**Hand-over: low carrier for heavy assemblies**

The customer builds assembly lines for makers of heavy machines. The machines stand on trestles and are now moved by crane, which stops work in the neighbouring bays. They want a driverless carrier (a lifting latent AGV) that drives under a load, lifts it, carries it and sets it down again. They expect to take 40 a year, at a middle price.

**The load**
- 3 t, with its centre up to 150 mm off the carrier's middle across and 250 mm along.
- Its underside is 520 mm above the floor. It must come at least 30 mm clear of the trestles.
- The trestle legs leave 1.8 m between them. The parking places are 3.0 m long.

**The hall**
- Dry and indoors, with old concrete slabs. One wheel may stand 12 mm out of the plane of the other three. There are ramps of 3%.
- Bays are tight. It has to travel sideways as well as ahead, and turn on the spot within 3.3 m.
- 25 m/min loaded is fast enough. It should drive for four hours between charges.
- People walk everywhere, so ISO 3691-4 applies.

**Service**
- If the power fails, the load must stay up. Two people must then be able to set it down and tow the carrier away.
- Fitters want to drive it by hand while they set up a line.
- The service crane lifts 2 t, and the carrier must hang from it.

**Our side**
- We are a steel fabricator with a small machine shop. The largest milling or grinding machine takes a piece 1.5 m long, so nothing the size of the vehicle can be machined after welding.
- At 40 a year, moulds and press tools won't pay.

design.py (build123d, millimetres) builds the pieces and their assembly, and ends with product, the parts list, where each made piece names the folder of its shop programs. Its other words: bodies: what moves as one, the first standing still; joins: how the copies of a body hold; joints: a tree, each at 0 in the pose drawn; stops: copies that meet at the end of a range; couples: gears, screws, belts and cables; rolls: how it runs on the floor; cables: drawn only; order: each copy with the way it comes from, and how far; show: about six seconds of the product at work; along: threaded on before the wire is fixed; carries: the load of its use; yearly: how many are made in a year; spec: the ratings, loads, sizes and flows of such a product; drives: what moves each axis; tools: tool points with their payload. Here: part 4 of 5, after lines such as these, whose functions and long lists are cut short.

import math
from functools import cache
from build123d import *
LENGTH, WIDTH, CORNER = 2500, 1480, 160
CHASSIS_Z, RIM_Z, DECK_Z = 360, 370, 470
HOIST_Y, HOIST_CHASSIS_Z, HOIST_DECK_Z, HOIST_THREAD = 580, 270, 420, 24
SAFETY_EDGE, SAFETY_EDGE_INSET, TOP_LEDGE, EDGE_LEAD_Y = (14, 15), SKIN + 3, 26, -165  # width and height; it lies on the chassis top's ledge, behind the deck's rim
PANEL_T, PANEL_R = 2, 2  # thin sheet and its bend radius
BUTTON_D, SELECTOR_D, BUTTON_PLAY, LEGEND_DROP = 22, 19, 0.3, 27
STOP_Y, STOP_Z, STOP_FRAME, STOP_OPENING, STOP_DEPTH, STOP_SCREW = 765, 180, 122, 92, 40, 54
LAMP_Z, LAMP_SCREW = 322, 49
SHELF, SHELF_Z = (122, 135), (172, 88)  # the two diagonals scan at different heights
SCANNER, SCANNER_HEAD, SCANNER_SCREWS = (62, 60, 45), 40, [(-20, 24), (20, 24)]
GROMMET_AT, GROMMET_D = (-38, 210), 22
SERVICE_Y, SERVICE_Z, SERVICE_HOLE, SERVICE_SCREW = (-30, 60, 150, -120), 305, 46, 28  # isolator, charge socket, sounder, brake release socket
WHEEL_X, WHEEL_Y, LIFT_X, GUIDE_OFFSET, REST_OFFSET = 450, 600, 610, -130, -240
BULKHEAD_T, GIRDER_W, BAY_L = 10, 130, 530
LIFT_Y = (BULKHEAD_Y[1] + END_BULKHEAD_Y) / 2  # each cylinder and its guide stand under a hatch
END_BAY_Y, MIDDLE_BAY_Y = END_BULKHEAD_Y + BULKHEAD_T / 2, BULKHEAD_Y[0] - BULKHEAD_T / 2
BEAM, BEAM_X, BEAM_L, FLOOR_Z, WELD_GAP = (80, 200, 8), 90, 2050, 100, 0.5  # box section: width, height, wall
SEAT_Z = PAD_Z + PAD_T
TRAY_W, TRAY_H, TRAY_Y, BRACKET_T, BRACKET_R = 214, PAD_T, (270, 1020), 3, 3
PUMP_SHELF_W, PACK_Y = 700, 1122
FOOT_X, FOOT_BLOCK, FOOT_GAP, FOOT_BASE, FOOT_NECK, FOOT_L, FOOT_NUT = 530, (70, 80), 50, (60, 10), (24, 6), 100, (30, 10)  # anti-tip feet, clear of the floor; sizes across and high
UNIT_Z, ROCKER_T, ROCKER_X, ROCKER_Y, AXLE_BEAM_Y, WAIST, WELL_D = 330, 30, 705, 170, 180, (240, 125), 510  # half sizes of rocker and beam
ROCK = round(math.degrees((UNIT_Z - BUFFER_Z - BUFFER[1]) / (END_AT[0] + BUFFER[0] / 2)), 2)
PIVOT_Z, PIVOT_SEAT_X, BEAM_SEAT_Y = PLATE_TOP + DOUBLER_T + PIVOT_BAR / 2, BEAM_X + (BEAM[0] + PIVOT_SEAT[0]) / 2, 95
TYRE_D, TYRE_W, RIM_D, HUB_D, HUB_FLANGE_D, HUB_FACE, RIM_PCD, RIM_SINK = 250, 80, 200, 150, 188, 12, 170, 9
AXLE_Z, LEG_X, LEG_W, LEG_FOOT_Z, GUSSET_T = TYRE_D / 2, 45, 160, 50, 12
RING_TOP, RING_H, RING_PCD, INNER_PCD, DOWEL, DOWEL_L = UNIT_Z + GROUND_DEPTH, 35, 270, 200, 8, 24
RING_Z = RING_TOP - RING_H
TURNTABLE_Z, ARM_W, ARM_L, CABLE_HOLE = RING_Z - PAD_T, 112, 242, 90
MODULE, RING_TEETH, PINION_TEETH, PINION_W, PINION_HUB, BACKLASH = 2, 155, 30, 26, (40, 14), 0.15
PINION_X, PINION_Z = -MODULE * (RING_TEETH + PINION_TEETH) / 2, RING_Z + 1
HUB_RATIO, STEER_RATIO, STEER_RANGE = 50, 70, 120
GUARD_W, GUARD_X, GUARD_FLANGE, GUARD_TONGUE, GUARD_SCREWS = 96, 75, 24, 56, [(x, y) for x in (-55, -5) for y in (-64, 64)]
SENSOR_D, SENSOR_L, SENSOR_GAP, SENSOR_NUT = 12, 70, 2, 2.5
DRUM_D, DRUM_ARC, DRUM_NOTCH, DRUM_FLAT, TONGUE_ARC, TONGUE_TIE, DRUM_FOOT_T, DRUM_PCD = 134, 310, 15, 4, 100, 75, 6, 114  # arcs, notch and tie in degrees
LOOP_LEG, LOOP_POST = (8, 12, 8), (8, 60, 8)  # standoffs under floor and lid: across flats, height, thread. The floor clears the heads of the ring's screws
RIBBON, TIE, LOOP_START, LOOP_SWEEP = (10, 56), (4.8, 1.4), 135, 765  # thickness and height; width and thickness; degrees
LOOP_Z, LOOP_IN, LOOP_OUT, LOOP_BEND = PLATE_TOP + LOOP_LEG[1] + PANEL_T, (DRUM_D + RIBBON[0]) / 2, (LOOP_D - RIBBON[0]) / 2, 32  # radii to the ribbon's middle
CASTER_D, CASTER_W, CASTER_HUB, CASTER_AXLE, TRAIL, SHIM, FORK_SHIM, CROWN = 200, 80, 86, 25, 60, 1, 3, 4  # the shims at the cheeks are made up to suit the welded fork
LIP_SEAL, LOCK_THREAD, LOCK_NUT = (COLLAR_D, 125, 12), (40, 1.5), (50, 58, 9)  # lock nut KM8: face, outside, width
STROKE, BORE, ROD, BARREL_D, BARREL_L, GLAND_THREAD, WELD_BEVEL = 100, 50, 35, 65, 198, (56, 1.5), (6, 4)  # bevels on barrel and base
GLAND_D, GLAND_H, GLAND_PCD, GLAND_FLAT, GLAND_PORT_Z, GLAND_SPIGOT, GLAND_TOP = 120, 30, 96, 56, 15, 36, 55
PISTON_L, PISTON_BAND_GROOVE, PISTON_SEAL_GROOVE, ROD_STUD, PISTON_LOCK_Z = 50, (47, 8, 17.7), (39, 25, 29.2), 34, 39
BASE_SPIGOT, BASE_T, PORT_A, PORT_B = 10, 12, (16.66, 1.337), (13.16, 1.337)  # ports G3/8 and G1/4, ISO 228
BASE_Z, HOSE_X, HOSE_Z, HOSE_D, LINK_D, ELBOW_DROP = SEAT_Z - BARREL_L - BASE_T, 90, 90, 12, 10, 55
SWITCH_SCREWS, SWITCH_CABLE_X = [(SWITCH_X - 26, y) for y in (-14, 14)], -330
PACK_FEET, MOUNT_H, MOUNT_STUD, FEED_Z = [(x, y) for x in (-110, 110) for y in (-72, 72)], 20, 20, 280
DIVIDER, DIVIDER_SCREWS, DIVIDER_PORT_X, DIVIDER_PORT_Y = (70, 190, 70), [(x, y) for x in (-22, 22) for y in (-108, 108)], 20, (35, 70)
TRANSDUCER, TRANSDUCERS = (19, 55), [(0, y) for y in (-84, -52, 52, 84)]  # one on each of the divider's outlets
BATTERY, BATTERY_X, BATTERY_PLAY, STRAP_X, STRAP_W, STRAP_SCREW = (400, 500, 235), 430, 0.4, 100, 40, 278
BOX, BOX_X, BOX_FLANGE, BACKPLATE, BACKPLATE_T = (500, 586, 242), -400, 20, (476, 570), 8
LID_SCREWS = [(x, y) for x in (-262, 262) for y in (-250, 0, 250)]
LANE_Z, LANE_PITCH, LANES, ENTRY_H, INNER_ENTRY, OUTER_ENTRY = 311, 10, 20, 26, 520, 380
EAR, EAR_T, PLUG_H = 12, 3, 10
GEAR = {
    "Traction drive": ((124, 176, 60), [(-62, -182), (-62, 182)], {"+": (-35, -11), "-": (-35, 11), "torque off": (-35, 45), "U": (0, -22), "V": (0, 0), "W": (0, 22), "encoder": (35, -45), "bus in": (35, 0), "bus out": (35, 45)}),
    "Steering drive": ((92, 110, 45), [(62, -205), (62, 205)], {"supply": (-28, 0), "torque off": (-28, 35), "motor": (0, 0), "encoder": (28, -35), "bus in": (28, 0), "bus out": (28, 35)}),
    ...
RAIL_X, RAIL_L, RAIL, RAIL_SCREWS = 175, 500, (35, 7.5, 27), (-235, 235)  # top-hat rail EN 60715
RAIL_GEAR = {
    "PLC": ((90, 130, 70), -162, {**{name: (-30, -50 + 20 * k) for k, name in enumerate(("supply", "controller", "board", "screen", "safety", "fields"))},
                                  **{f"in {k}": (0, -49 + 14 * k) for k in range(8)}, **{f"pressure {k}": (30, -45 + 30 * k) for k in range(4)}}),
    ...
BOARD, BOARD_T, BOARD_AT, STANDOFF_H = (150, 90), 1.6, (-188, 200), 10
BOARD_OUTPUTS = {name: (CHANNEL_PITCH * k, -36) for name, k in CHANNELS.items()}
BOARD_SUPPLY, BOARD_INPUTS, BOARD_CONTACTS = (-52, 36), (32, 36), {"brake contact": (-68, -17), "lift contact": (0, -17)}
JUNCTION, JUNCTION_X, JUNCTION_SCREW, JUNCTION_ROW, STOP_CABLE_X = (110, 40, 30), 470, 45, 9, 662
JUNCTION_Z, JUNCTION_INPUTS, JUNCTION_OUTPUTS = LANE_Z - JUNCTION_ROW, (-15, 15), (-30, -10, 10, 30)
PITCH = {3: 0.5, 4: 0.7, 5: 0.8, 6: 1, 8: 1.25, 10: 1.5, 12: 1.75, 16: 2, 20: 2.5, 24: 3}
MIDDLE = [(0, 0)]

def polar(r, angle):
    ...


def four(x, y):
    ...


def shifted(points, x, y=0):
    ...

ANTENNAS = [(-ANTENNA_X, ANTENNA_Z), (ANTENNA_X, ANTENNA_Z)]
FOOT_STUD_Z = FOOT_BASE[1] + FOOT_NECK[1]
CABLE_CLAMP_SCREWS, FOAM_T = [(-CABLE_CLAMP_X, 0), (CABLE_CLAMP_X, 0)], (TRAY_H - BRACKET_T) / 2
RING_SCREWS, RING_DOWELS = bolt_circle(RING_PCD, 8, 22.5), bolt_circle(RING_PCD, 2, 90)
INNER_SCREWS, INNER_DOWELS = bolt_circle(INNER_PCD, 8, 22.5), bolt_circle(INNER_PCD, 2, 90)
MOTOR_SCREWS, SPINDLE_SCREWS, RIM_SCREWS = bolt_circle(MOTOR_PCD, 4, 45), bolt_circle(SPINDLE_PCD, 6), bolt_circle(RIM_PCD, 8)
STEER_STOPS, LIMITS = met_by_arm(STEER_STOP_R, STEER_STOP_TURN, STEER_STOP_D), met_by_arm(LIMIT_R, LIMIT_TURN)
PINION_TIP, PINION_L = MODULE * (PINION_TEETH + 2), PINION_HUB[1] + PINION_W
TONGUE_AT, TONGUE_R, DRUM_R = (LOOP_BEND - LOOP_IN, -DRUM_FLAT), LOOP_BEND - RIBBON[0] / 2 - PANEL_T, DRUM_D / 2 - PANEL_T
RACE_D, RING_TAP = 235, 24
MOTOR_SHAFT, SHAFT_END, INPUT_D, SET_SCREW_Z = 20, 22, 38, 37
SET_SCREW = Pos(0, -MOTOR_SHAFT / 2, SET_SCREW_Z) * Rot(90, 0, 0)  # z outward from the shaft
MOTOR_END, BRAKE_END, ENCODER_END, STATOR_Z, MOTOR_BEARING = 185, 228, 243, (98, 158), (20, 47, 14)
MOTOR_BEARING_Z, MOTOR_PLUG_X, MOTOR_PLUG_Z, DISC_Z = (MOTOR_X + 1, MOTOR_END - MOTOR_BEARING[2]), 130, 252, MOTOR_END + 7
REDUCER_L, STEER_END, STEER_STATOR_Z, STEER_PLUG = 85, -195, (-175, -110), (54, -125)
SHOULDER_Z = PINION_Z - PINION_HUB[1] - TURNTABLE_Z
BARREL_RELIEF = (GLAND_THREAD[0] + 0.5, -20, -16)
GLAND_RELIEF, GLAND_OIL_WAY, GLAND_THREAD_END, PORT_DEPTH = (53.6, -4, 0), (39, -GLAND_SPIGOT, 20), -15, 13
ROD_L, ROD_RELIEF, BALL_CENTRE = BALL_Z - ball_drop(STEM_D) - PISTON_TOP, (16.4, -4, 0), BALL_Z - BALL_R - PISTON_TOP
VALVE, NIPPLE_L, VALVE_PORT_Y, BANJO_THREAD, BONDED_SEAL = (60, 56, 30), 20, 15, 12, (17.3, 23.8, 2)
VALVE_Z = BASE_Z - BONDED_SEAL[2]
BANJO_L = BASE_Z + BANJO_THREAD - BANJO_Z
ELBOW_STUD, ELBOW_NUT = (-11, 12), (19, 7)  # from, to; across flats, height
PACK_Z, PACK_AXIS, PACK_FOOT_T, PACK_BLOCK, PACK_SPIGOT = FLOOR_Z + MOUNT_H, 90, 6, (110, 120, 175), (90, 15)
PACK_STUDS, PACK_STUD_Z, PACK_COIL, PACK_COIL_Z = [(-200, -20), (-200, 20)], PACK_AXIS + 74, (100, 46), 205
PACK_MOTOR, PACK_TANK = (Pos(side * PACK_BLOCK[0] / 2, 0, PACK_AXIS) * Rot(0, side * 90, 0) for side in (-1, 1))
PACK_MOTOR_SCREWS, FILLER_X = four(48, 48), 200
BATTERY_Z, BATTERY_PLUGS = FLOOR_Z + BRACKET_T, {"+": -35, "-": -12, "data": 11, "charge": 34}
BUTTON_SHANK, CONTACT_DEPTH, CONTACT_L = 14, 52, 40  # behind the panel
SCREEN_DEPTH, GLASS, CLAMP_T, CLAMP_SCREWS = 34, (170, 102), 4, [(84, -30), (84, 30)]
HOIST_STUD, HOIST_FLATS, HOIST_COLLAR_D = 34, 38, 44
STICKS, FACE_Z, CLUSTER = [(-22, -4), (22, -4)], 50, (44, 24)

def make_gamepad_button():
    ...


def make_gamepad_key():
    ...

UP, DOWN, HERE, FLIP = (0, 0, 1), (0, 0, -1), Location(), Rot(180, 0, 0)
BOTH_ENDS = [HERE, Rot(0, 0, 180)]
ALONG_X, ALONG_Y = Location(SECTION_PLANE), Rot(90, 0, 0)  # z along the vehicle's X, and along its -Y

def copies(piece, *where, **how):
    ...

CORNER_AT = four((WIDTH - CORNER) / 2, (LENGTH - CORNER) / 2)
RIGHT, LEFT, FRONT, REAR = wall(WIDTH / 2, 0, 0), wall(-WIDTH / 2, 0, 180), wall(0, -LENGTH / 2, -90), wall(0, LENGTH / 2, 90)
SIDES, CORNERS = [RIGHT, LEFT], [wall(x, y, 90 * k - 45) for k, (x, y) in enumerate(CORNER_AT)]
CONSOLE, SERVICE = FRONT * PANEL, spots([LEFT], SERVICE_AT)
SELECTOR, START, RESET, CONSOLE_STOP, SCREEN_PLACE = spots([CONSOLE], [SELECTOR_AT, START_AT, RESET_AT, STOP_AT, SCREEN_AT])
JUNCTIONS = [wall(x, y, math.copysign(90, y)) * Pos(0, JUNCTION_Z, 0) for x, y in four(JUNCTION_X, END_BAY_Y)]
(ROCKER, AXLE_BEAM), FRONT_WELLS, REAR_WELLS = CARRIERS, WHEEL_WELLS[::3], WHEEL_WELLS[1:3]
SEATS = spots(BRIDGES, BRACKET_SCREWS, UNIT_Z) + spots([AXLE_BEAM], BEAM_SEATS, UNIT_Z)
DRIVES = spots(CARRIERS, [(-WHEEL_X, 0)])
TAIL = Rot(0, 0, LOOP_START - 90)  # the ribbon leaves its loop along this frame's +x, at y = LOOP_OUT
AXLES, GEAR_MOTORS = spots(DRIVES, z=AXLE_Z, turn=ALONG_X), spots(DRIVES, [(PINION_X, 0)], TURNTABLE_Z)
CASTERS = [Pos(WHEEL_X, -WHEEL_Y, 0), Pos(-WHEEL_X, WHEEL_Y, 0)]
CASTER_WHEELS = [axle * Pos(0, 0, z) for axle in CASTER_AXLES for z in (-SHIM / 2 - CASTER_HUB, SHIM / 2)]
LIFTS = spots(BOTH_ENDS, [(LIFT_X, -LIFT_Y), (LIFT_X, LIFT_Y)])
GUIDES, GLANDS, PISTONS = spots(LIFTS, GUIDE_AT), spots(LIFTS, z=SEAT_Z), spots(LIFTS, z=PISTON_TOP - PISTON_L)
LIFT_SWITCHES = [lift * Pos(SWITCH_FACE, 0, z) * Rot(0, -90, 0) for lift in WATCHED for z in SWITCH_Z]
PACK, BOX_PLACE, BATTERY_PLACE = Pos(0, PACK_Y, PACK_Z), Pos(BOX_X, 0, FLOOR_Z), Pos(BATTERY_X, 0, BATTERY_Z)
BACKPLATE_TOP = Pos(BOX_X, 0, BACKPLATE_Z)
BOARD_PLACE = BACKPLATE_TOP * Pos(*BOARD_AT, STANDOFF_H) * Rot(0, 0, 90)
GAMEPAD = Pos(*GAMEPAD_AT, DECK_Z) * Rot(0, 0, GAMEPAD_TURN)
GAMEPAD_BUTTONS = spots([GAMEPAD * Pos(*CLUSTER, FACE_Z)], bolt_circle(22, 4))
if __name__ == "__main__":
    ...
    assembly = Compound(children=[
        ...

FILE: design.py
        GAMEPAD_BUTTONS[2] * make_gamepad_button(),  # Gamepad blue button-1
        GAMEPAD_BUTTONS[3] * make_gamepad_button(),  # Gamepad green button-1
        *copies(make_gamepad_key(), [GAMEPAD], shifted(four(14, 7), 0, CLUSTER[1] + 4), FACE_Z),  # Gamepad key
    ])



ENDS, BEND, ENTRY_Y, ARCH_Z = ("front", "rear"), 3.4, 52, 384  # BEND: radius in diameters
CARRIER_BODIES, GUARD_Z, RISE_Y, UNDER_LANES = ("front suspension", "chassis"), TURNTABLE_Z - FOAM_T, BAY_L / 2 - 12, LANE_Z - 7.5
POWER_D, MAIN_D, BAR_T = 9.5, 16, 8  # single cores of 16 and 70 mm2; insulated flexible copper bar 20 x 5, 300 A
BLACK, RED, ORANGE, GREEN, GREY = "black rubber", "red plastic", "orange plastic", "green plastic", "grey plastic"


def at(frame, x=0, y=0, z=0):
    return (frame * Pos(x, y, z)).position


def out_of(frame, *way):
    return at(frame, *way) - frame.position


def listed(vector):
    return [round(v, 3) for v in vector]


def rounded(d, corners, body="chassis"):
    """A run on one body from corner to corner, rounded at each, as (body, point, direction)."""
    points = [Vector(p) for p in corners]
    ways = [(b - a).normalized() for a, b in zip(points, points[1:])]
    through = [(body, points[0], ways[0])]
    for point, before, after in zip(points[1:], ways, ways[1:]):
        reach = BEND * d * math.tan(math.radians(before.get_angle(after)) / 2)
        if reach > 0.5:
            through += [(body, point - before * reach, before), (body, point + after * reach, after)]
    return [*through, (body, points[-1], ways[-1])]


def laid(d, finish, through):
    return {"d": d, "finish": finish, "through": [[on, listed(p), listed(way)] for on, p, way in through]}


def cable(d, finish, corners):
    return laid(d, finish, rounded(d, corners))


def plug(unit, name, copy=0):
    """Where a cable leaves a unit in the electrical box."""
    if unit == "Board":
        return at(BOARD_PLACE, *{**BOARD_OUTPUTS, **BOARD_CONTACTS, "supply": BOARD_SUPPLY, "inputs": BOARD_INPUTS}[name], BOARD_T)
    if unit in GEAR:
        size, places, plugs = GEAR[unit]
        return at(BACKPLATE_TOP * Pos(*places[copy], 0), *plugs[name], size[2] + PLUG_H)
    size, y, plugs = RAIL_GEAR[unit]
    return at(BACKPLATE_TOP * Pos(RAIL_X, y, RAIL[1]), *plugs[name], size[2] + PLUG_H)


def over(point, z=LANE_Z):
    return Vector(point.X, point.Y, z)


def lane_x(lane):
    return (lane - (LANES - 1) / 2) * LANE_PITCH


def from_box(start, d, y):
    """Up from a plug and into line with the inner entry."""
    straight = Vector(BOX_X + BOX[0] / 2 - 10 - BEND * d, y, LANE_Z)
    return [start, over(start), straight]


def down_lane(start, d, end, lane):
    """From a plug to the head of a lane in the tray; the lanes count from the side of that end's drive."""
    head = at(BOTH_ENDS[end], lane_x(lane), -ENTRY_Y - LANE_PITCH * (lane if end else LANES - 1 - lane), LANE_Z)
    return [*from_box(start, d, head.Y), head]


def loop_spiral(end, z):
    """From the wall's tail to the drum's tongue. Its outer turn stays with the wall and its inner turn goes with the drum; between them it slides."""
    unit, fall, through = DRIVES[end], (LOOP_OUT - LOOP_IN) / LOOP_SWEEP, []
    for turn in range(0, LOOP_SWEEP + 1, 45):
        r, angle = LOOP_OUT - fall * turn, LOOP_START + turn
        way = Vector(*polar(r, angle + 90)) - Vector(*polar(math.degrees(fall) * (0 < turn < LOOP_SWEEP), angle))
        through.append((CARRIER_BODIES[end] if turn < LOOP_SWEEP / 2 else f"{ENDS[end]} fork", at(unit, *polar(r, angle), z), out_of(unit, *way.normalized())))
    return through


def down_drum(end, z, y):
    """Round the tongue, until a quarter turn downward brings the cable to its place y across the turntable's hole."""
    unit, fork = DRIVES[end], f"{ENDS[end]} fork"
    turn = 135 + math.degrees(math.asin((y + DRUM_FLAT) / LOOP_BEND / math.sqrt(2)))
    on_bend = lambda angle: unit * Pos(*TONGUE_AT, z) * Rot(0, 0, angle) * Pos(-LOOP_BEND, 0)
    through = [(fork, on_bend(angle).position, out_of(on_bend(angle), 0, -1, 0)) for angle in (0, TONGUE_TIE, turn)]
    return [*through, (fork, at(on_bend(turn), 0, -LOOP_BEND, -LOOP_BEND), Vector(DOWN))]


def drive_cables(end):
    """They rise from the tray side by side, gather into the loop's ribbon, come down inside its drum, and are held in the guard under the turntable.
    They only bend: none is twisted."""
    unit, carrier, runs, used = DRIVES[end], CARRIER_BODIES[end], [], 0
    traction = lambda y: [at(unit, GUARD_X + 15, y, GUARD_Z), at(unit, MOTOR_PLUG_X, y, MOTOR_PLUG_Z)]
    steering = lambda y: [at(unit, -GUARD_X - 30, y, GUARD_Z), at(unit, PINION_X + 35, math.copysign(STEER_PLUG[0] + 12, y), GUARD_Z - 26),
                          *[at(unit, PINION_X, math.copysign(STEER_PLUG[0], y), TURNTABLE_Z + STEER_PLUG[1] + z) for z in (55, 0)]]

    def arch(start, d, lane, y, onward):
        """The bend at its top hangs free."""
        side = WHEEL_X + lane_x(lane)
        rise = rounded(d, [*down_lane(start, d, end, lane), at(unit, side, y, LANE_Z), at(unit, side, y, ARCH_Z)])[:-1]
        return rise + rounded(d, [at(unit, side - (ARCH_Z - rise[-1][1].Z), y, ARCH_Z), *onward], carrier)

    ribbon = [(plug("Steering drive", "encoder", end), 6, GREEN, steering), (plug("Traction drive", "encoder", end), 6, GREEN, traction),
              *[(plug("Traction drive", phase, end), POWER_D, ORANGE, traction) for phase in "UVW"],
              (plug("Release relay", f"{ENDS[end]} brake"), 5, BLACK, traction), (plug("Steering drive", "motor", end), 9, ORANGE, steering)]
    for lane, (start, d, finish, tail) in enumerate(ribbon):
        height, used = used + 0.2 + d / 2, used + 0.2 + d
        y, z, across = RISE_Y - height, LOOP_Z + height, height - RIBBON[1] / 2
        x = y - LOOP_OUT * math.sqrt(2)  # where it meets the tail's line
        inside = down_drum(end, z, across)
        drop = inside[-1][1]
        through = arch(start, d, lane, y, [at(unit, 150, y, ARCH_Z), at(unit, x + 35, y, z), at(unit, x, y, z), at(unit * TAIL, 0, LOOP_OUT, z)])[:-1]
        runs.append(laid(d, finish, [*through, *loop_spiral(end, z), *inside, *rounded(d, [drop, over(drop, GUARD_Z), *tail(across)], f"{ENDS[end]} fork")[1:]]))
    for k, ((x, y), turn) in enumerate(zip(LIMITS, (0, 50))):
        lane = RISE_Y - used - 2.2 - 4.2 * k
        onward = [at(unit, x + turn, lane, ARCH_Z), at(unit, x, y, ARCH_Z), at(unit, x, y, RING_Z + SENSOR_GAP + SENSOR_L)]
        runs.append(laid(4, GREY, arch(plug("PLC", f"in {2 * end + k}"), 4, 7 + k, lane, onward)))
    return runs


def corner_cables(k):
    """Trunk and network to a corner's junction box, and the spurs from there to lamp, scanner and side stop."""
    box, corner, (x, y), top = JUNCTIONS[k], CORNERS[k], CORNER_AT[k], JUNCTION[2] + PLUG_H
    end, outboard, runs = int(y > 0), -1 if k % 2 else 1, []
    lanes = (10, 9) if k % 2 else (16, 17)
    for start, d, finish, lane, u in ((plug("Terminal row", f"field {k}"), 8, GREY, lanes[0], JUNCTION_INPUTS[1]), (plug("Vehicle controller", f"net {k}"), 6, GREEN, lanes[1], JUNCTION_INPUTS[0])):
        run, turn = down_lane(start, d, end, lane), at(box, outboard * u, JUNCTION_ROW, top + BEND * d + 1)
        runs.append(cable(d, finish, [*run, (run[-1].X, turn.Y, LANE_Z), turn, at(box, outboard * u, JUNCTION_ROW, top)]))
    spur = lambda n, out: [at(box, outboard * JUNCTION_OUTPUTS[n], -JUNCTION_ROW, top + z) for z in (0, out)]
    runs.append(cable(5, BLACK, [*spur(0, 55), at(corner, 0, LAMP_Z, -45), at(corner, 0, LAMP_Z)]))
    for n, side in enumerate((1, -1)):
        u, z, low = GROMMET_AT[0], GROMMET_AT[1] + 3 * side, SHELF_Z[k % 2] + 22 + 5 * side
        loop = [at(corner, u, z, -40), at(corner, u, z, 20), at(corner, -76 - 3 * side, z, 20), at(corner, -76 - 3 * side, low, 74), at(corner, -SCANNER[0] / 2, low, 74)]
        runs.append(cable(5, BLACK, [*spur(1 + n, 42 - 10 * n), *loop]))
    hole = math.copysign(STOP_CABLE_X, x)
    stop = [(hole, math.copysign(END_BAY_Y + 50, y), STOP_Z), (hole, math.copysign(STOP_Y + 9.8, y), STOP_Z)]
    return runs + [cable(6, GREY, [*spur(3, 22), *stop])]


def console_cables():
    terminal = lambda button, x, y, back=0: at(button, x, y, -CONTACT_DEPTH - back)
    out_of_tray = lambda lane: (lane_x(lane), -END_BAY_Y - 80, LANE_Z)
    runs = [cable(4, BLACK, [*down_lane(plug("Radio", f"aerial {k}"), 4, 0, lane), out_of_tray(lane), at(FRONT, *spot, -100), at(FRONT, *spot, -16)]) for k, (lane, spot) in enumerate(zip((11, 14), ANTENNAS))]
    runs.append(cable(7, GREY, [*down_lane(plug("Terminal row", "field 4"), 7, 0, 12), out_of_tray(12), terminal(CONSOLE_STOP, 5, 13, 45), terminal(CONSOLE_STOP, 5, 13)]))
    runs.append(cable(7, GREEN, [*down_lane(plug("PLC", "screen"), 7, 0, 13), out_of_tray(13), *[at(SCREEN_PLACE, 0, -40, -SCREEN_DEPTH - z) for z in (45, 0)]]))
    for a, b in ((CONSOLE_STOP, RESET), (RESET, SELECTOR), (SELECTOR, START)):
        runs.append(cable(4, GREY, [terminal(a, -5, -13), terminal(a, -5, -13, 18), terminal(b, 5, 13, 18), terminal(b, 5, 13)]))
    return runs


def lift_cables():
    runs = []
    for k, switch in enumerate(LIFT_SWITCHES):
        end, n = divmod(k, 2)
        lane, back, x, level = 18 + n, at(switch, z=SENSOR_L), LIFT_X + SWITCH_CABLE_X + 6 * n - 3, SEAT_Z + 15 + 6 * n
        across = [(lane_x(lane), 95 - LIFT_Y, LANE_Z), (lane_x(lane), 45 - LIFT_Y, level), (x, -LIFT_Y, level), (x, -LIFT_Y, back.Z)]
        runs.append(cable(4, GREY, [*down_lane(plug("PLC", f"in {4 + k}"), 4, end, lane), *[at(BOTH_ENDS[end], *p) for p in across], back]))
    for k, (x, y) in enumerate(TRANSDUCERS):
        run = from_box(plug("PLC", f"pressure {k}"), 4, y)
        runs.append(cable(4, GREY, [run[0], *[over(p, UNDER_LANES) for p in run[1:]], (x, y, UNDER_LANES), (x, y, FLOOR_Z + DIVIDER[2] + TRANSDUCER[1])]))
    for lane, start in ((12, plug("Board", "raise")), (13, plug("Field controller", "lower out"))):
        run = down_lane(start, 5, 1, lane)
        runs.append(cable(5, BLACK, [*run, (run[-1].X, PACK_Y - PACK_COIL[1] / 2, LANE_Z)]))
    for k, (start, finish, stud) in enumerate(zip((plug("Contactor", "out", 1), plug("Bus block", "-1")), (RED, BLACK), PACK_STUDS)):
        run, stud, high = down_lane(start, POWER_D, 1, 15 - k), at(PACK, *stud, PACK_STUD_Z), LANE_Z + 14
        rise = [(run[-1].X, END_BAY_Y - 45, LANE_Z), (run[-1].X, END_BAY_Y, high), (run[-1].X, PACK_Y - 65 + 15 * k, high)]
        runs.append(cable(POWER_D, finish, [*run, *rise, (-130, stud.Y, high), over(stud, high), stud]))
    return runs


def supply_cables():
    terminal = lambda name: Vector(BATTERY_X - BATTERY[0] / 2 - 20, BATTERY_PLUGS[name], LANE_Z)
    back = lambda k, y=0: Vector(at(SERVICE[k], z=-50).X, SERVICE_Y[k] + y, LANE_Z)
    inside = lambda point: Vector(BOX_X - BOX[0] / 2 + 50, point.Y, LANE_Z)
    fuse, sounder, release, edge = plug("Main fuse", "in"), plug("Board", "sounder"), plug("Release relay", "socket"), plug("Field controller", "edge")
    lead = Vector(SAFETY_EDGE_INSET + SAFETY_EDGE[0] - WIDTH / 2, EDGE_LEAD_Y, CHASSIS_Z + SAFETY_EDGE[1] / 2)
    drop = lead + Vector(32, 0, 0)
    return [
        cable(MAIN_D, RED, [terminal("+"), (BOX_X + 150, BATTERY_PLUGS["+"], LANE_Z), inside(back(0, -10)), back(0, -10)]),
        cable(MAIN_D, RED, [back(0, 8), over(fuse), fuse]),
        cable(MAIN_D, BLACK, [*from_box(plug("Bus block", "-0"), MAIN_D, BATTERY_PLUGS["-"]), terminal("-")]),
        cable(6, GREY, [*from_box(plug("Vehicle controller", "battery"), 6, BATTERY_PLUGS["data"]), terminal("data")]),
        cable(MAIN_D, ORANGE, [terminal("charge"), (BOX_X + 150, BATTERY_PLUGS["charge"], LANE_Z), inside(back(1)), back(1)]),
        cable(5, BLACK, [sounder, over(sounder), inside(back(2)), back(2)]),
        cable(5, BLACK, [release, over(release), inside(back(3)), back(3)]),
        cable(4, BLACK, [edge, over(edge), inside(lead), over(drop), drop, lead]),
    ]


DRIVE_CHAIN = [("Steering drive", 0), ("Traction drive", 0), ("Traction drive", 1), ("Steering drive", 1)]
BOX_WIRING = [
    (BAR_T, RED, ("Main fuse", "out"), ("Contactor", "in", 0)), (BAR_T, RED, ("Contactor", "out", 0), ("Contactor", "in", 2)), (BAR_T, RED, ("Contactor", "out", 2), ("Bus block", "+4")),
    (6, RED, ("Contactor", "out", 0), ("Control fuse", "in", 1)), (4, RED, ("Control fuse", "out", 1), ("Precharge timer", "in")), (4, RED, ("Precharge timer", "out"), ("Precharge resistor", "in")), (4, RED, ("Precharge resistor", "out"), ("Bus block", "+0")),
    (6, RED, ("Main fuse", "out"), ("Control fuse", "in")), (5, RED, ("Control fuse", "out"), ("Converter", "+")), (5, BLACK, ("Bus block", "-2"), ("Converter", "-")), (7, GREY, ("Converter", "out"), ("Terminal row", "feed 0")),
    *[run for end in (0, 1) for run in ((POWER_D, RED, ("Bus block", f"fused {1 + end}"), ("Traction drive", "+", end)), (POWER_D, BLACK, ("Bus block", f"-{3 + end}"), ("Traction drive", "-", end)),
                                        (10, GREY, ("Bus block", f"fused {3 + end}"), ("Steering drive", "supply", end)))],
    (POWER_D, RED, ("Bus block", "fused 0"), ("Contactor", "in", 1)),
    *[(5, GREY, ("Terminal row", f"feed {k}"), (unit, "supply")) for k, unit in enumerate(("Vehicle controller", "PLC", "Safety relay", "Radio", "Board"), 1)],
    (5, GREY, ("Terminal row", "feed 6"), ("Release relay", "loop in")), (5, GREY, ("Release relay", "loop out"), ("Safety relay", "loop")), *[(5, BLACK, ("Board", f"{end} brake"), ("Release relay", f"{end} in")) for end in ENDS],
    (5, GREY, ("Terminal row", "feed 8"), ("Field controller", "supply")), (6, GREY, ("Terminal row", "feed 9"), ("Field controller", "scanners")), (4, GREY, ("PLC", "fields"), ("Field controller", "plc")),
    (5, GREY, ("Safety relay", "board"), ("Field controller", "board in")), (4, GREY, ("Safety relay", "torque off"), ("Field controller", "torque in")), (5, BLACK, ("Board", "lower"), ("Field controller", "lower in")),
    *[(5, GREY, ("Field controller", "board"), ("Board", contact)) for contact in BOARD_CONTACTS], (6, GREY, ("PLC", "board"), ("Board", "inputs")),
    (4, GREY, ("Board", "lamps"), ("Terminal row", "feed 7")), (4, GREY, ("Board", "pump"), ("Contactor", "coil", 1)), (4, GREY, ("PLC", "safety"), ("Safety relay", "plc")),
    (4, GREY, ("Safety relay", "coil 0"), ("Contactor", "coil", 0)), (4, GREY, ("Safety relay", "coil 1"), ("Precharge timer", "coil")), (4, GREY, ("Precharge timer", "delayed"), ("Contactor", "coil", 2)),
    (4, GREY, ("Safety relay", "feedback"), ("Contactor", "mirror", 0)), (4, GREY, ("Contactor", "mirror", 0), ("Contactor", "mirror", 2)),
    *[(4, GREY, (a, "torque off", m), (b, "torque off", n)) for (a, m), (b, n) in zip([("Field controller", 0), *DRIVE_CHAIN], DRIVE_CHAIN)],
    (5, GREEN, ("Vehicle controller", "plc"), ("PLC", "controller")), (5, GREEN, ("Vehicle controller", "radio"), ("Radio", "controller")),
    (5, GREEN, ("Vehicle controller", "bus"), ("Steering drive", "bus in", 0)), *[(5, GREEN, (a, "bus out", m), (b, "bus in", n)) for (a, m), (b, n) in zip(DRIVE_CHAIN, DRIVE_CHAIN[1:])],
    (5, GREEN, ("Steering drive", "bus out", 1), ("Field controller", "bus")),
]


def box_cables():
    return [cable(d, finish, [plug(*a), over(plug(*a), 252 + 7 * (k % 6)), over(plug(*b), 252 + 7 * (k % 6)), plug(*b)]) for k, (d, finish, a, b) in enumerate(BOX_WIRING)]

def hoses():
    """Thermoplastic hose DN6, 200 bar; a straight steel tube 10 x 1.5 links each holding valve to its gland."""
    top, nipple = FLOOR_Z + DIVIDER[2] + NIPPLE_L - 5, VALVE[0] / 2
    runs = [[(x, 0, top), (x, 0, FEED_Z), (x, PACK_Y - PACK_BLOCK[1] / 2 - 15, FEED_Z)] for x in (-DIVIDER_PORT_X, DIVIDER_PORT_X)]
    for sx, sy in four(1, 1):
        for port, level, y in ((DIVIDER_PORT_Y[1], 230, LIFT_Y - VALVE_PORT_Y), (DIVIDER_PORT_Y[0], 255, LIFT_Y + VALVE_PORT_Y)):
            run = [(DIVIDER_PORT_X, port, top), (DIVIDER_PORT_X, port, level), (DIVIDER_PORT_X, y, level), (DIVIDER_PORT_X - 10, y, HOSE_Z), (LIFT_X - nipple - NIPPLE_L, y, HOSE_Z)]
            runs.append([(sx * x, sy * y, z) for x, y, z in run])
    links = [cable(LINK_D, "zinc steel", [at(lift, HOSE_X, 0, z) for z in (VALVE_Z + NIPPLE_L, SEAT_Z + GLAND_PORT_Z - ELBOW_DROP)]) for lift in LIFTS]
    return [cable(HOSE_D, BLACK, run) for run in runs] + links


# ================= The product

def made(material, finish, *names, **more):
    return {name: {"folder": name.lower().replace(" ", "_"), "material": material, "finish": finish, **more} for name in names}


def standard(size, *names, **more):
    return {name: {"bought": size, **more} for name in names}


def unit(title, parts):
    """A bought unit; its parts are name: (grams, material, finish, threads ...)."""
    return {name: {"bought": title, "grams": grams, "material": material, "finish": finish, **({"threads": threads} if threads else {})} for name, (grams, material, finish, *threads) in parts.items()}


def threads(d, z0, z1, points=MIDDLE, male=False, pitch=None):
    return [{"male": male, "d": d, "pitch": pitch or PITCH[d], "from": listed((x, y, z0)), "to": listed((x, y, z1))} for x, y in points]


def placed(frame, upright):
    """Threads along a frame's z."""
    return [{**thread, "from": listed(at(frame, *thread["from"])), "to": listed(at(frame, *thread["to"]))} for thread in upright]


S235, S355, DC01, C45 = "mild steel S235", "structural steel S355", "steel DC01", "steel C45"
CRMO = "alloy steel 42CrMo4"  # bought quenched and tempered
YELLOW, DARK, BLUE, FRAME_GREY, ZINC, YELLOW_ZINC = "#ffd800 paint", "#3c3a38 paint", "#1f4fa0 paint", "#4a4d52 paint", "zinc steel", "brass"
STEEL, ALLOY, RUBBER = ("steel", "steel"), ("aluminium", "aluminium"), ("rubber NBR", "black rubber")
BLACK_PLASTIC, GREY_PLASTIC, BLACK_ALLOY = ("ABS V0", "black plastic"), ("PC V0", "light grey plastic"), ("aluminium", "black paint")
CAST_PU = ("TPU", "#b5532a plastic")  # the treads are cast polyurethane, 93 Shore A


def control(title, name, head, body, d=BUTTON_D, pitch=1.5):
    """A panel control: body, head, fixing collar and two blocks."""
    return unit(title, {
        name: (25, *body, *threads(d, 0, -BUTTON_SHANK, male=True, pitch=pitch)), head[0]: head[1:],
        f"{name.split()[0]} collar": (5, *BLACK_PLASTIC, *threads(d, -PANEL_T, -BUTTON_SHANK, pitch=pitch)), f"{name.split()[0]} contacts": (28, *BLACK_PLASTIC)})


def standoff(title, name, grams, height, thread):
    return unit(title, {name: (grams, "steel", ZINC, *threads(5, 0, -thread, male=True), *threads(5, height, height - thread))})


PIECES = {
    **made(S235, YELLOW, "Belly plate", "Pump shelf", "Chassis top", "Right skin", "Left skin", "Front skin", "Rear skin", "Corner skin", "Scanner shelf", "Cable tray", "Clamp pad", "Beam diaphragm", "Service door"),
    **made(S235, YELLOW, "Deck plate", "Side rim", "End rim", "Corner rim", "Cross rib", "Middle rib", "Short rib", "Deck web", "Hatch ledge", "Hatch"),
    **made(S355, YELLOW, "Main beam", "Bulkhead", "End bulkhead", "Cylinder seat", "Pivot seat", "Hoist block", "Deck pad", "Stop pad", "Beam pad", "Foot block", "Foot bracket"),
    **made(S355, FRAME_GREY, "Suspension plate", "Rocker doubler", "Axle beam", "Pivot bracket", "Turntable", "Drive leg", "Leg gusset", "Caster plate", "Caster cheek", "Swivel housing", "Guide housing", "Wheel rim"),
    **made(S355, FRAME_GREY, "Barrel", threads=threads(GLAND_THREAD[0], 0, BARREL_RELIEF[2], pitch=GLAND_THREAD[1])),
    **made(S355, FRAME_GREY, "Cylinder base"),
    **made("cast iron", "blackened steel", "Gland", threads=threads(GLAND_THREAD[0], GLAND_THREAD_END, GLAND_RELIEF[1], male=True, pitch=GLAND_THREAD[1])
           + placed(Pos(GLAND_FLAT, 0, GLAND_PORT_Z) * Rot(0, 90, 0), threads(PORT_B[0], 0, -PORT_DEPTH, pitch=PORT_B[1]))),
    **made("cast iron", "cast iron", "Piston", threads=threads(20, PISTON_L, PISTON_L - ROD_STUD - 2)),
    **made(C45, "chrome", "Piston rod", threads=threads(20, -ROD_STUD, ROD_RELIEF[1], male=True)),
    **made(C45, "chrome", "Guide post"),
    **made(C45, "blackened steel", "Kingpin", "Pivot shaft"), **made(CRMO, "blackened steel", "Caster axle"),
    **made(S235, ZINC, "Rest pad", "Steering stop", "Post flange", "Switch bracket", "Cable clamp", "Drum foot"),
    **made(S355, ZINC, "Rod keeper"), **made(DC01, ZINC, "Cable guard", "Loop plate", "Loop wall", "Loop drum"),
    **made("case-hardening steel 16MnCr5", "steel", "Pinion"),
    **made("phosphor bronze", "bronze", "Rod socket"),
    **made(DC01, YELLOW, "Console frame", "Console panel", "Console cheek"),
    **made(DC01, BLUE, "Stop frame", "Stop tray"),
    **made(S235, DARK, "Scanner hood"),
    **made(DC01, "light grey paint", "Electrical box", "Box end", "Box lid"),
    **made(S235, FRAME_GREY, "Battery tray", "Battery strap"),
    **made("aluminium 5052-H32", "aluminium", "Backplate"),
    **made("FR4", "green plastic", "Output board"),
    **standard("ISO4762 M3x6", "Board screw"), **standard("ISO4762 M4x10", "Unit screw"), **standard("ISO4762 M4x12", "Screen screw"), **standard("ISO4762 M5x12", "Junction screw", "Guard screw"),
    **standard("ISO4762 M5x16", "Drum screw"), **standard("ISO7380 M5x8", "Loop screw"), **standard("ISO4035 M20", "Foot nut"),
    **standard("ISO4762 M6x16", "Switch bracket screw", "Cable clamp screw"), **standard("ISO4762 M6x20", "Box screw", "Pump motor screw"), **standard("ISO4762 M6x30", "Steering motor screw"),
    **standard("ISO7040 M8", "Pump nut"), **standard("ISO4762 M8x16", "Divider screw", "Strap screw"), **standard("ISO4762 M8x90", "Rest pad screw"),
    **standard("ISO4762 M8x25", "Spindle screw", "Keeper screw"), **standard("ISO4762 M8x30", "Traction motor screw"), **standard("ISO4762 M8x55", "Rim screw"),
    **standard("ISO4762 M10x35", "Guide screw"), **standard("ISO4762 M10x40", "Post flange screw", "Inner ring screw", "Kingpin screw"), **standard("ISO4762 M10x50", "Outer ring screw"),
    **standard("ISO4762 M12x50", "Gland screw"), **standard("ISO4762 M12x70", "Steering stop screw"),
    **standard("ISO4762 M16x45", "Post screw"), **standard("ISO4762 M16x50", "Caster screw"), **standard("ISO4762 M16x55", "Beam screw"), **standard("ISO4762 M16x80", "Pivot shaft screw", "Pivot bracket screw"),
    **standard("ISO10642 M6x16", "Hatch screw", finish=YELLOW), **standard("ISO7089 M10", "Post flange washer"),
    **standard("CLINCH M4", "Lid nut"), **standard("ISO7380 M4x8", "Lid screw", "Rail screw", "Stop frame screw", "Scanner screw", finish=ZINC), **standard("ISO7380 M4x12", "Lamp screw", finish=ZINC),
    **standard("ISO7380 M5x16", "Hood screw", finish=YELLOW_ZINC), **standard("ISO7040 M5", "Hood nut", finish=YELLOW_ZINC), **standard("ISO7380 M5x10", "Console screw", "Door screw", finish=YELLOW_ZINC),
    **standard("ISO4026 M6x8", "Input set screw"), **standard("ISO4026 M6x12", "Piston set screw"), **standard("ISO7380 M5x12", "Service screw"), **standard("ISO7380 M8x16", "Pinion screw"),
    **standard("ISO7040 M20", "Axle nut"), **standard("ISO7089 M20", "Axle washer"), **standard("ISO2338 8x24", "Outer ring dowel", "Inner ring dowel"),
    **standard("ORING 45x3", "Gland O-ring", material="rubber NBR"),
    **unit("slewing ring 315 x 35 with 155 hardened teeth, module 2, 3000 kg", {
        "Slewing outer ring": (7300, *STEEL, *threads(10, RING_H, RING_H - RING_TAP, RING_SCREWS)), "Slewing inner ring": (5600, *STEEL, *threads(10, 0, RING_TAP, INNER_SCREWS)), "Slewing seal": (15, *RUBBER)}),
    **unit("steering servo motor 48 V 750 W with absolute encoder and planetary reducer 70:1", {
        "Steering reducer": (2300, *ALLOY), "Steering shaft": (700, *STEEL, *threads(8, SHOULDER_Z + PINION_L - 0.5, SHOULDER_Z + PINION_L - 19.5)), "Steering motor case": (800, *BLACK_ALLOY),
        "Steering stator": (1400, "steel", "copper"), "Steering rotor": (850, *STEEL), "Steering encoder": (140, *BLACK_ALLOY)}),
    **unit("planetary hub reducer 50:1, 400 N m, on two taper roller bearings 32918: wheel load 25 kN, tilting moment 2 kN m", {
        "Hub spindle": (4100, *STEEL, *threads(8, LEG_X, LEG_X - 15, SPINDLE_SCREWS)), "Hub": (5400, *STEEL, *threads(8, HUB_FACE, 28, RIM_SCREWS)), "Hub input": (370, *STEEL, *placed(SET_SCREW, threads(6, (INPUT_D - MOTOR_SHAFT) / 2, 0))),
        "Hub bearing": (620, *STEEL), "Hub bearing cup": (210, *STEEL), "Hub seal": (30, *RUBBER)}),
    **unit("traction servo motor 48 V 2500 W with encoder and 8 N m spring brake, 24 V", {
        "Traction motor case": (2300, *BLACK_ALLOY), "Traction stator": (3400, "steel", "copper"), "Traction rotor": (2300, *STEEL), "Motor bearing": (106, *STEEL),
        "Brake": (1750, "steel", "blackened steel"), "Brake disc": (144, *ALLOY), "Traction encoder": (40, *BLACK_PLASTIC)}),
    **unit("press-on polyurethane tyre 250 x 80", {"Tyre band": (2020, *STEEL), "Tyre": (1380, *CAST_PU)}),
    **unit("crowned polyurethane wheel 200 x 80 on sealed ball bearings, 1400 kg", {"Caster wheel centre": (5770, "cast iron", FRAME_GREY), "Caster tread": (730, *CAST_PU), "Caster wheel bearings": (720, *STEEL)}),
    **unit("thrust ball bearing 51216", {"Thrust shaft washer": (346, *STEEL), "Thrust balls": (228, *STEEL), "Thrust housing washer": (337, *STEEL)}),
    **unit("taper roller bearing 30208", {"Taper cup": (139, *STEEL), "Taper cone": (281, *STEEL)}),
    **unit("self-locking bearing nut KM8", {"Bearing nut": (85, *STEEL, *threads(LOCK_THREAD[0], 0, LOCK_NUT[2], pitch=LOCK_THREAD[1]))}),
    **unit("spherical plain bearing GE35UK-2RS, 35 x 55 x 25, PTFE lined and sealed", {"Pivot outer ring": (120, *STEEL), "Pivot inner ring": (110, *STEEL)}),
    **unit("shaft seal 105 x 125 x 12", {"Swivel seal": (55, *RUBBER)}),
    **unit("sealing cap 80 x 10", {"Sealing cap": (40, *RUBBER)}),
    **unit("shim ring 25 x 35 x 1", {"Wheel shim": (4, *STEEL)}),
    **unit("pack of DIN 988 shim rings 25 x 35 x 3, made up to suit from rings of 1 and 0.5", {"Fork shim": (11, *STEEL)}),
    **unit("hardened clamping washer DIN6340, 8.4 x 23 x 4", {"Keeper washer": (11, "steel", "blackened steel")}),
    **unit("solid steel machine foot M20, base 60, 4000 kg", {"Anti-tip foot": (440, "steel", ZINC, *threads(20, FOOT_L, FOOT_STUD_Z, male=True))}),
    **unit("self-adhesive polyurethane buffer 36 x 4, 90 Shore A", {"Rocker buffer": (5, *CAST_PU)}),
    **standard("nylon harness tie, 4.8 wide, drawn round a flat bundle", "Loop tie", grams=1.3, material="PA6", finish="black plastic", flexible=True),
    **unit("self-adhesive pressure-sensitive safety edge 14 x 15, 24 V, with 8.2 kohm end resistor, made up as a ring", {"Safety edge": (900, "rubber EPDM", "black rubber")}),
    **unit("parallel key DIN6885 A 6 x 6 x 32, steel C45", {"Pinion key": (9, *STEEL)}),
    **unit("large washer 8.4 x 30 x 1.5", {"Pinion washer": (8, "steel", ZINC)}),
    **unit("inductive proximity switch M12, range 4 mm, 24 V, normally closed", {"Proximity switch": (30, "brass", "chrome", *threads(SENSOR_D, 0, SENSOR_L, male=True, pitch=1))}),
    **unit("thin nut M12 x 1", {"Switch nut": (2, "brass", "chrome", *threads(12, 0, SENSOR_NUT, pitch=1))}),
    **unit("lock nut M12 x 1", {"Switch lock nut": (2, "brass", "chrome", *threads(12, 0, SENSOR_NUT, pitch=1))}),
    **unit("panel nut M12 x 1", {"Antenna nut": (2, "brass", "chrome", *threads(12, 0, SENSOR_NUT, pitch=1))}),
    **unit("rod seal 35 x 45 x 7", {"Rod seal": (4, "TPU", "blue plastic")}),
    **unit("wiper ring 35 x 43 x 4/7", {"Wiper": (2, *RUBBER)}),
    **unit("piston seal 50 x 39 x 4", {"Piston seal": (4, *RUBBER)}),
    **standard("PTFE guide strip 9.5 x 1.5, cut to length", "Rod wear band", "Piston wear band", grams=5, material="PTFE", finish="brown plastic", flexible=True),
    **standard("self-adhesive EPDM foam strip 24 x 12, cut to length", "Clamp foam", grams=9, material="foam", finish="black rubber"),
    **standard("self-adhesive EPDM foam pad 24 x 12 x 56", "Guard foam", grams=3, material="foam", finish="black rubber"),
    **standard("wrapped bush 50 x 55 x 40, PTFE on bronze", "Guide bush", grams=124, material="bronze", finish="bronze"),
    **unit("adjustable long elbow G1/4 with lock nut and O-ring, ISO 1179-3", {
        "Gland elbow": (160, "steel", ZINC, *placed(Rot(0, 90, 0), threads(PORT_B[0], ELBOW_STUD[1], ELBOW_STUD[0], male=True, pitch=PORT_B[1]))), "Elbow nut": (10, "steel", ZINC, *threads(PORT_B[0], 0, ELBOW_NUT[1], pitch=PORT_B[1]))}),
    **unit("vented pilot-operated check valve for a G3/8 banjo bolt, pilot ratio 6, with hose-burst fuse and 100 bar thermal relief", {"Holding valve": (1100, "steel", ZINC)}),
    **unit("banjo bolt G3/8", {"Banjo bolt": (80, "steel", ZINC, *threads(PORT_A[0], BANJO_L, BANJO_L - BANJO_THREAD - 4, male=True, pitch=PORT_A[1]))}),
    **unit("bonded seal G3/8, 17.3 x 23.8 x 2", {"Banjo seal": (3, "steel", ZINC)}),
    **unit("four-way gear flow divider and combiner, 4 x 1.2 L/min, with 80 bar levelling relief valves, return manifold and four pressure transducers 160 bar, 24 V", {"Flow divider": (6800, *STEEL)}),
    **unit("power pack block: gear pump 4.7 L/min, hand pump, relief valves 100 bar up and 20 bar down, adjustable meter-out flow regulator 4.7 L/min, 4/3 solenoid valve 24 V with override", {
        "Pump block": (7500, *ALLOY, *placed(PACK_MOTOR, threads(6, 0, -14, PACK_MOTOR_SCREWS)), *placed(PACK_TANK, threads(PACK_SPIGOT[0], 0, -PACK_SPIGOT[1], pitch=2)))}),
    **unit("DC pump motor 48 V 1500 W", {"Pump motor": (8500, "steel", "black paint")}),
    **unit("oil tank 6 L with its oil", {"Oil tank": (6500, "HDPE", "white plastic", *placed(PACK_TANK, threads(PACK_SPIGOT[0], 0, -PACK_SPIGOT[1] + 1, male=True, pitch=2)))}),
    **unit("oil-proof rubber buffer 30 x 20 with two M8 studs", {"Rubber mount": (50, *RUBBER, *threads(8, 0, -MOUNT_STUD, male=True), *threads(8, MOUNT_H, MOUNT_H + MOUNT_STUD, male=True))}),
    **unit("LiFePO4 battery 48 V 150 Ah with protection board, thermistors, 250 A main fuse and 63 A charge fuse", {"Battery": (90000, "steel", "black paint")}),
    **unit("servo drive 48 V 100 A, CANopen, safe torque off", {"Traction drive": (1600, *BLACK_ALLOY)}),
    **unit("servo drive 48 V 40 A, CANopen, safe torque off", {"Steering drive": (600, *BLACK_ALLOY)}),
    **unit("fuse 250 A 80 V in its holder", {"Main fuse": (200, *BLACK_PLASTIC)}),
    **unit("fuse 15 A 80 V in its holder", {"Control fuse": (40, *BLACK_PLASTIC)}),
    **unit("contactor 250 A 80 V with mirror contact, coil 24 V", {"Contactor": (450, *BLACK_PLASTIC)}),
    **unit("two-pole distribution block 250 A with fuses of 2 x 80, 2 x 30 and 60 A", {"Bus block": (550, *GREY_PLASTIC)}),
    **unit("precharge resistor 47 ohm 50 W", {"Precharge resistor": (50, *ALLOY)}),
    **unit("DC converter 48 V to 24 V, 15 A", {"Converter": (700, *ALLOY)}),
    **unit("vehicle controller 24 V with navigation", {"Vehicle controller": (900, *BLACK_ALLOY)}),
    **unit("top-hat rail 35 x 7.5, EN 60715", {"Top-hat rail": (175, "steel", ZINC)}),
    **unit("PLC 24 V, 24 inputs, 4 analogue inputs and 16 outputs", {"PLC": (450, *GREY_PLASTIC)}),
    **unit("two-channel safety relay 24 V 6 A with six contacts, feedback loop and manual reset", {"Safety relay": (300, "PC V0", "yellow plastic")}),
    **unit("programmable safety controller 24 V with 16 inputs, safety edge input, CANopen speed monitor, six contacts of 6 A and automatic restart", {"Field controller": (450, "PC V0", "yellow plastic")}),
    **unit("force-guided relay module 24 V 6 A with four changeover and two break contacts", {"Release relay": (150, *GREY_PLASTIC)}),
    **unit("on-delay timer relay 24 V, set to 2 s, with one instantaneous and one delayed contact, 6 A", {"Precharge timer": (130, *GREY_PLASTIC)}),
    **unit("WLAN and gamepad radio 24 V", {"Radio": (300, *BLACK_ALLOY)}),
    **unit("row of terminals 24 V with self-resetting fuses", {"Terminal row": (400, *GREY_PLASTIC)}),
    **unit("hexagon standoff M3 x 10", {"Standoff": (2, "brass", "brass", *threads(3, 0, -6, male=True), *threads(3, STANDOFF_H, STANDOFF_H - 6))}),
    **standoff("steel hexagon standoff M5 x 12", "Loop leg", 5, *LOOP_LEG[1:]), **standoff("steel hexagon standoff M5 x 60", "Loop post", 26, *LOOP_POST[1:]),
    **unit("edge grommet strip, 90 hole in 20 mm plate", {"Turntable liner": (28, "rubber EPDM", "black rubber")}),
    **unit("edge grommet strip, 520 slot", {"Inner entry seal": (40, "rubber EPDM", "black rubber")}),
    **unit("edge grommet strip, 380 slot", {"Outer entry seal": (30, "rubber EPDM", "black rubber")}),
    **unit("rubber grommet 16 x 22, 6 mm wall", {"Grommet": (3, "rubber EPDM", "black rubber")}),
    **unit("rubber grommet 16 x 22, 10 mm wall", {"Bulkhead grommet": (4, "rubber EPDM", "black rubber")}),
    **unit("rubber grommet 16 x 22, 20 mm wall", {"Seat grommet": (6, "rubber EPDM", "black rubber")}),
    **unit("junction box with M12 sockets, IP67", {"Junction box": (160, *BLACK_PLASTIC)}),
    **unit("battery isolator switch 250 A", {"Isolator": (300, "PA6-GF30", "red plastic")}),
    **unit("charge socket 48 V 50 A with cap", {"Charge socket": (200, *BLACK_PLASTIC)}),
    **unit("two-pole socket 24 V 6 A with cap", {"Release socket": (120, *BLACK_PLASTIC)}),
    **unit("sounder 24 V 2 W", {"Sounder": (120, *BLACK_PLASTIC)}),
    **unit("7 inch touchscreen 24 V 8 W", {"Touchscreen": (520, "ABS V0", "#3a3d44 plastic", *threads(4, -SCREEN_DEPTH, 10 - SCREEN_DEPTH, four(*CLAMP_SCREWS[1]))), "Screen glass": (90, "glass", "#23262e plastic")}),
    **unit("touchscreen mounting bracket", {"Screen clamp": (15, *BLACK_PLASTIC)}),
    **control("latching emergency stop 22 mm with a tall 40 mm head, 2 NC, 24 V 6 A", "Stop button", ("Mushroom", 18, "PC", "#d8201c plastic"), BLACK_PLASTIC),
    **control("metal push button 22 mm with green LED, 1 NO, 24 V 6 A", "Start button", ("Start lens", 2, "PC", "#20c060 plastic"), ("zinc", "chrome")),
    **control("metal push button 22 mm, white, 2 NO, 24 V 6 A", "Reset button", ("Reset cap", 2, "PC", "#d8d8d0 plastic"), ("zinc", "chrome")),
    **control("metal selector 19 mm, three positions, 2 NO, 24 V 6 A", "Selector", ("Selector knob", 2, *BLACK_PLASTIC), ("zinc", "chrome"), SELECTOR_D, 1),
    **unit("self-adhesive legend plate 32 x 18", {"Legend plate": (1, "ABS", "white plastic")}),
    **unit("rod antenna 2.4 GHz on a bulkhead socket", {"Antenna": (25, *BLACK_PLASTIC, *threads(12, 0, -16, male=True, pitch=1))}),
    **unit("LED marker lamp 24 V 2 W, red", {"Lamp base": (30, "ABS", "#e8e4dc plastic"), "Lamp lens": (45, "PC", "#d01818 plastic")}),
    **unit("laser scanner 270 degrees with switched field sets and two safety outputs, 24 V 3 W", {
        "Scanner": (150, "aluminium", "#d4d6d8 paint", *placed(ALONG_Y, threads(4, 0, 8, shifted(SCANNER_SCREWS, 0, -BRACKET_T)))),
        "Scanner head": (60, "PC", "#101014 plastic")}),
    **unit("swivel hoisting point 1.3 t with M24 stud", {"Hoist swivel": (500, "steel", "#f05a14 paint", *threads(HOIST_THREAD, 0, -HOIST_STUD, male=True)), "Hoist link": (120, "steel", "#f05a14 paint")}),
    **unit("wireless gamepad 2.4 GHz", {
        "Gamepad lower shell": (150, "ABS", "#26262a plastic"), "Gamepad upper shell": (120, "ABS", "#c9c9cd plastic"), "Gamepad stick": (3, *BLACK_PLASTIC), "Gamepad cross": (2, *BLACK_PLASTIC), "Gamepad key": (0.2, *BLACK_PLASTIC),
        **{f"Gamepad {colour} button": (1, "ABS", f"{colour} plastic") for colour in ("red", "yellow", "blue", "green")}}),
}


def of(name, k=0, each=1):
    """The copies of a piece in the k-th unit that has so many of them."""
    return [f"{name}-{k * each + n + 1}" for n in range(each)]


def every(name, count):
    return of(name, 0, count)


def kit(k, *names):
    """The k-th unit's copies of several pieces; a name may come with its count."""
    return [copy for name in names for copy in (of(name, k) if isinstance(name, str) else of(name[0], k, name[1]))]


def joined(kind, pieces, *others):
    return [[a, b, kind] for a in pieces for b in others]


def put(pieces, way=UP, travel=60, **more):
    return {"put": pieces, "from": listed(way), "travel": travel, **more}


def built(name, steps, way=UP, travel=60):
    return [{"group": name, "steps": steps}, put([f"@{name}"], way, travel)]


def opened(pieces):
    """Seals and split bands that are stretched or folded into their grooves."""
    return {"put": pieces, "in_place": "opened"}


RING_PARTS = ("Slewing outer ring", "Slewing inner ring", "Slewing seal")
GEAR_MOTOR_PARTS = ("Steering reducer", "Steering motor case", "Steering stator", "Steering encoder")
HUB_PARTS = ("Hub spindle", ("Hub bearing", 2), "Hub seal")
MOTOR_PARTS = ("Traction motor case", "Traction stator", ("Motor bearing", 2), "Brake", "Traction encoder")
GAMEPAD_PARTS = kit(0, "Gamepad lower shell", "Gamepad upper shell", ("Gamepad stick", 2), "Gamepad cross", ("Gamepad key", 4), *[f"Gamepad {colour} button" for colour in ("red", "yellow", "blue", "green")])
SKINS, RIMS = ["Right skin-1", "Left skin-1", "Front skin-1", "Rear skin-1", *every("Corner skin", 4)], kit(0, ("Side rim", 2), ("End rim", 2), ("Corner rim", 4))
WALLS, RIBS = [*SIDES, FRONT, REAR, *CORNERS], kit(0, ("Cross rib", 4), ("Middle rib", 6), ("Short rib", 8), ("Deck web", 2))
CORNER_ENDS = [0, 1, 1, 0]  # the end of the vehicle at which each corner and lift lies
PLATES, WELL_PADS = ["Suspension plate-1", "Axle beam-1"], ["Stop pad-1", "Beam pad-1", "Beam pad-2", "Stop pad-2"]

BODIES = {"chassis": [], "deck": [
    "Deck plate-1", *RIMS, *RIBS, *kit(1, ("Hoist block", 4), ("Hoist swivel", 4), ("Hoist link", 4)), *GAMEPAD_PARTS, *kit(0, ("Hatch screw", 16), ("Post flange screw", 16), ("Post flange washer", 16), ("Keeper screw", 8), ("Keeper washer", 8)),
    *kit(0, *[(name, 4) for name in ("Deck pad", "Hatch ledge", "Hatch", "Piston", "Piston wear band", "Piston seal", "Piston set screw", "Piston rod", "Rod socket", "Rod keeper", "Guide post", "Post flange", "Post screw")])],
    "front suspension": kit(0, "Suspension plate", "Rocker doubler", "Pivot shaft", "Slewing outer ring", ("Outer ring screw", 8), ("Pivot shaft screw", 4), ("Caster screw", 4), "Swivel housing", "Thrust housing washer", "Taper cup", "Swivel seal", "Sealing cap",
                            "Loop wall", "Loop tie", ("Loop leg", 4), ("Loop post", 4), ("Loop screw", 4), *[(name, 2) for name in ("Loop plate", "Pivot inner ring", "Outer ring dowel", "Steering stop", "Steering stop screw", "Proximity switch", "Switch nut", "Switch lock nut")])}
JOINTS = [{"name": "lift", "type": "slide", "on": "chassis", "moves": "deck", "at": listed(GLANDS[0].position), "axis": UP, "range": [0, STROKE]}]
STOPS = [{"joint": "lift", "at": 0, "between": ["Deck pad-1", "Rest pad-1"]}, {"joint": "lift", "at": STROKE, "between": ["Piston-1", "Gland-1"]},
         *[{"joint": "front suspension", "at": angle, "between": [PLATES[0], f"Rocker buffer-{n}"]} for angle, n in ((ROCK, 1), (-ROCK, 3))]]
DRIVEN = [{"joint": "lift", "by": ["Barrel-1", "Piston rod-1"], "rated": 41000, "peak": 59000, "speed": 10, "brake": True}]
COUPLES, ROLLING = [], []


def hinge(moves, on, place, axis, name=None, **more):
    JOINTS.append({"name": name or moves, "type": "hinge", "on": on, "moves": moves, "at": listed(place.position), "axis": axis, **more})


hinge("front suspension", "chassis", ROCKER * Pos(0, 0, PIVOT_Z), (0, 1, 0), range=[-ROCK, ROCK])  # its two wheels hold it to the floor, and it follows a twist of 14 mm either way
for k, (end, carrier) in enumerate(zip(ENDS, CARRIER_BODIES)):
    fork, wheel, pinion, caster = (f"{end} {name}" for name in ("fork", "wheel", "pinion", "caster"))
    BODIES |= {
        fork: kit(k, "Turntable", "Drive leg", ("Leg gusset", 2), *RING_PARTS[1:], ("Inner ring screw", 8), ("Inner ring dowel", 2), *GEAR_MOTOR_PARTS, ("Steering motor screw", 4), *HUB_PARTS, ("Spindle screw", 6), *MOTOR_PARTS, ("Traction motor screw", 4),
                  "Turntable liner", "Drum foot", "Loop drum", ("Drum screw", 3), "Cable guard", ("Guard foam", 4), ("Guard screw", 4)) + of("Loop tie", 2 * k + 1),
        wheel: kit(k, "Hub", ("Hub bearing cup", 2), "Wheel rim", "Tyre band", "Tyre", ("Rim screw", 8)),
        f"{end} traction rotor": kit(k, "Traction rotor", "Brake disc", "Hub input", "Input set screw"),
        pinion: kit(k, "Steering shaft", "Pinion key", "Pinion", "Pinion washer", "Pinion screw"),
        f"{end} steering rotor": of("Steering rotor", k),
        caster: kit(k, "Caster plate", "Kingpin", ("Kingpin screw", 4), "Caster axle", "Wheel shim", "Thrust shaft washer", "Thrust balls", "Taper cone", "Bearing nut", *[(name, 2) for name in ("Caster cheek", "Fork shim", "Axle washer", "Axle nut", "Caster wheel bearings")]),
    }
    hinge(fork, carrier, DRIVES[k] * Pos(0, 0, RING_Z + RING_H / 2), UP, f"{end} steering", range=[-STEER_RANGE, STEER_RANGE])  # the controller's range; switches and stops lie beyond it
    hinge(wheel, fork, AXLES[k], (1, 0, 0))
    hinge(f"{end} traction rotor", fork, AXLES[k] * Pos(0, 0, STATOR_Z[0]), (1, 0, 0))
    hinge(pinion, fork, GEAR_MOTORS[k], UP)
    hinge(f"{end} steering rotor", fork, GEAR_MOTORS[k] * Pos(0, 0, STEER_STATOR_Z[1]), UP)
    hinge(caster, carrier, CASTERS[k] * Pos(0, 0, UNIT_Z), UP)
    ROLLING.append([wheel, f"Tyre-{k + 1}"])
    for n in (2 * k, 2 * k + 1):
        twin = f"{caster} wheel {n % 2 + 1}"
        BODIES[twin] = kit(n, "Caster wheel centre", "Caster tread")
        hinge(twin, caster, CASTER_WHEELS[n] * Pos(0, 0, CASTER_HUB / 2), (1, 0, 0))
        ROLLING.append([twin, f"Caster tread-{n + 1}"])
    COUPLES += [
        {"follows": f"{end} traction rotor", "drive": wheel, "ratio": -HUB_RATIO, "between": kit(k, "Hub input", "Hub"), "unit": True},
        {"follows": pinion, "drive": f"{end} steering", "ratio": RING_TEETH / PINION_TEETH, "between": kit(k, "Pinion", "Slewing outer ring")},
        {"follows": f"{end} steering rotor", "drive": pinion, "ratio": STEER_RATIO, "between": kit(k, "Steering rotor", "Steering shaft"), "unit": True},
    ]
    DRIVEN += [
        {"joint": wheel, "by": kit(k, "Traction stator", "Traction rotor"), "rated": 360, "peak": 400, "speed": 360, "brake": True},
        {"joint": f"{end} steering", "by": kit(k, "Steering stator", "Steering rotor"), "rated": 735, "peak": 860, "speed": 50},
    ]

# Welds are MAG fillet or corner welds, TIG on sheet of 2 mm; the deck plate and the chassis top are stitch welded to their walls.
# Barrel and base meet in a V, which is filled in two passes on the base's spigot.
# Screws in tapped metal, the set screws and the barrels' threads take medium threadlocker.
BULKHEADS = kit(0, ("Bulkhead", 4), ("End bulkhead", 2))
JOINS = [
    *joined("weld", every("Main beam", 2), "Belly plate-1", *BULKHEADS), *joined("weld", SKINS[:2], "Belly plate-1", *BULKHEADS), *joined("weld", SKINS + BULKHEADS, "Chassis top-1"),
    *joined("weld", ["Belly plate-1"], "Bulkhead-1", "Bulkhead-3"), *joined("weld", ["Pump shelf-1"], "End bulkhead-2", "Rear skin-1"), *joined("weld", every("Cable tray", 2), *every("Main beam", 2)),
    *[[f"Beam diaphragm-{n + 1}", f"Main beam-{beam}", "weld"] for n, beam in enumerate((1, 2, 2, 1))],
    *[[f"Hoist block-{n + 1}", (SKINS[:2] + RIMS[:2])[n // 2], "weld"] for n in range(8)],
    *[[f"Hoist block-{n}", plate, "weld"] for n, plate in enumerate([*WELL_PADS, *["Deck plate-1"] * 4], 1)],
    *[[f"Pivot seat-{n}", f"Main beam-{1 if seat.position.X > 0 else 2}", "weld"] for n, seat in enumerate(SEATS, 1)], *[[f"Clamp pad-{n}", f"Main beam-{beam}", "weld"] for n, beam in enumerate((2, 1, 1, 2), 1)],
    *joined("weld", RIMS + RIBS + every("Hatch ledge", 4), "Deck plate-1"), *joined("weld", kit(0, ("Cross rib", 4), ("Deck web", 2)), *RIMS[:2]), *joined("weld", every("Middle rib", 6), *every("Deck web", 2)),
    *joined("weld", kit(0, "Console panel", ("Console cheek", 2)), "Console frame-1"), *joined("weld", every("Console cheek", 2), "Console panel-1"),
    ["Rocker doubler-1", "Suspension plate-1", "weld"],
    *joined("weld", every("Box end", 2), "Electrical box-1"), *joined("press", every("Lid nut", len(LID_SCREWS)), "Electrical box-1"),
    *joined("snap", [f"{name}-1" for name in RAIL_GEAR], "Top-hat rail-1"),
    *joined("glue", every("Legend plate", 4), "Console panel-1"), ["Safety edge-1", "Chassis top-1", "glue"], ["Gamepad lower shell-1", "Deck plate-1", "rests"],
]
for k, end in enumerate(CORNER_ENDS):
    JOINS += [
        *joined("weld", of("Corner skin", k), SKINS[k // 2], SKINS[2 + end], *of("Scanner shelf", k)), *joined("weld", of("Corner rim", k), RIMS[k // 2], RIMS[2 + end]),
        *joined("weld", of("Cylinder seat", k), SKINS[k // 2], f"Main beam-{k // 2 + 1}", f"Bulkhead-{2 * end + 2}", *of("End bulkhead", end)), *joined("weld", [WELL_PADS[k]], SKINS[k // 2], *of("Bulkhead", end, 2)),
        *joined("weld", of("Deck pad", k), *of("Cross rib", end, 2), f"Short rib-{(4, 5, 8, 1)[k]}"), *joined("weld", of("Foot block", k), SKINS[2 + end], *of("Foot bracket", k)), *joined("weld", of("Foot bracket", k), *of("End bulkhead", end)),
        [*kit(k, "Stop frame", "Stop tray"), "weld"], [*kit(k, "Barrel", "Cylinder base"), "weld"], [*kit(k, "Guide bush", "Guide housing"), "press"],
    ]
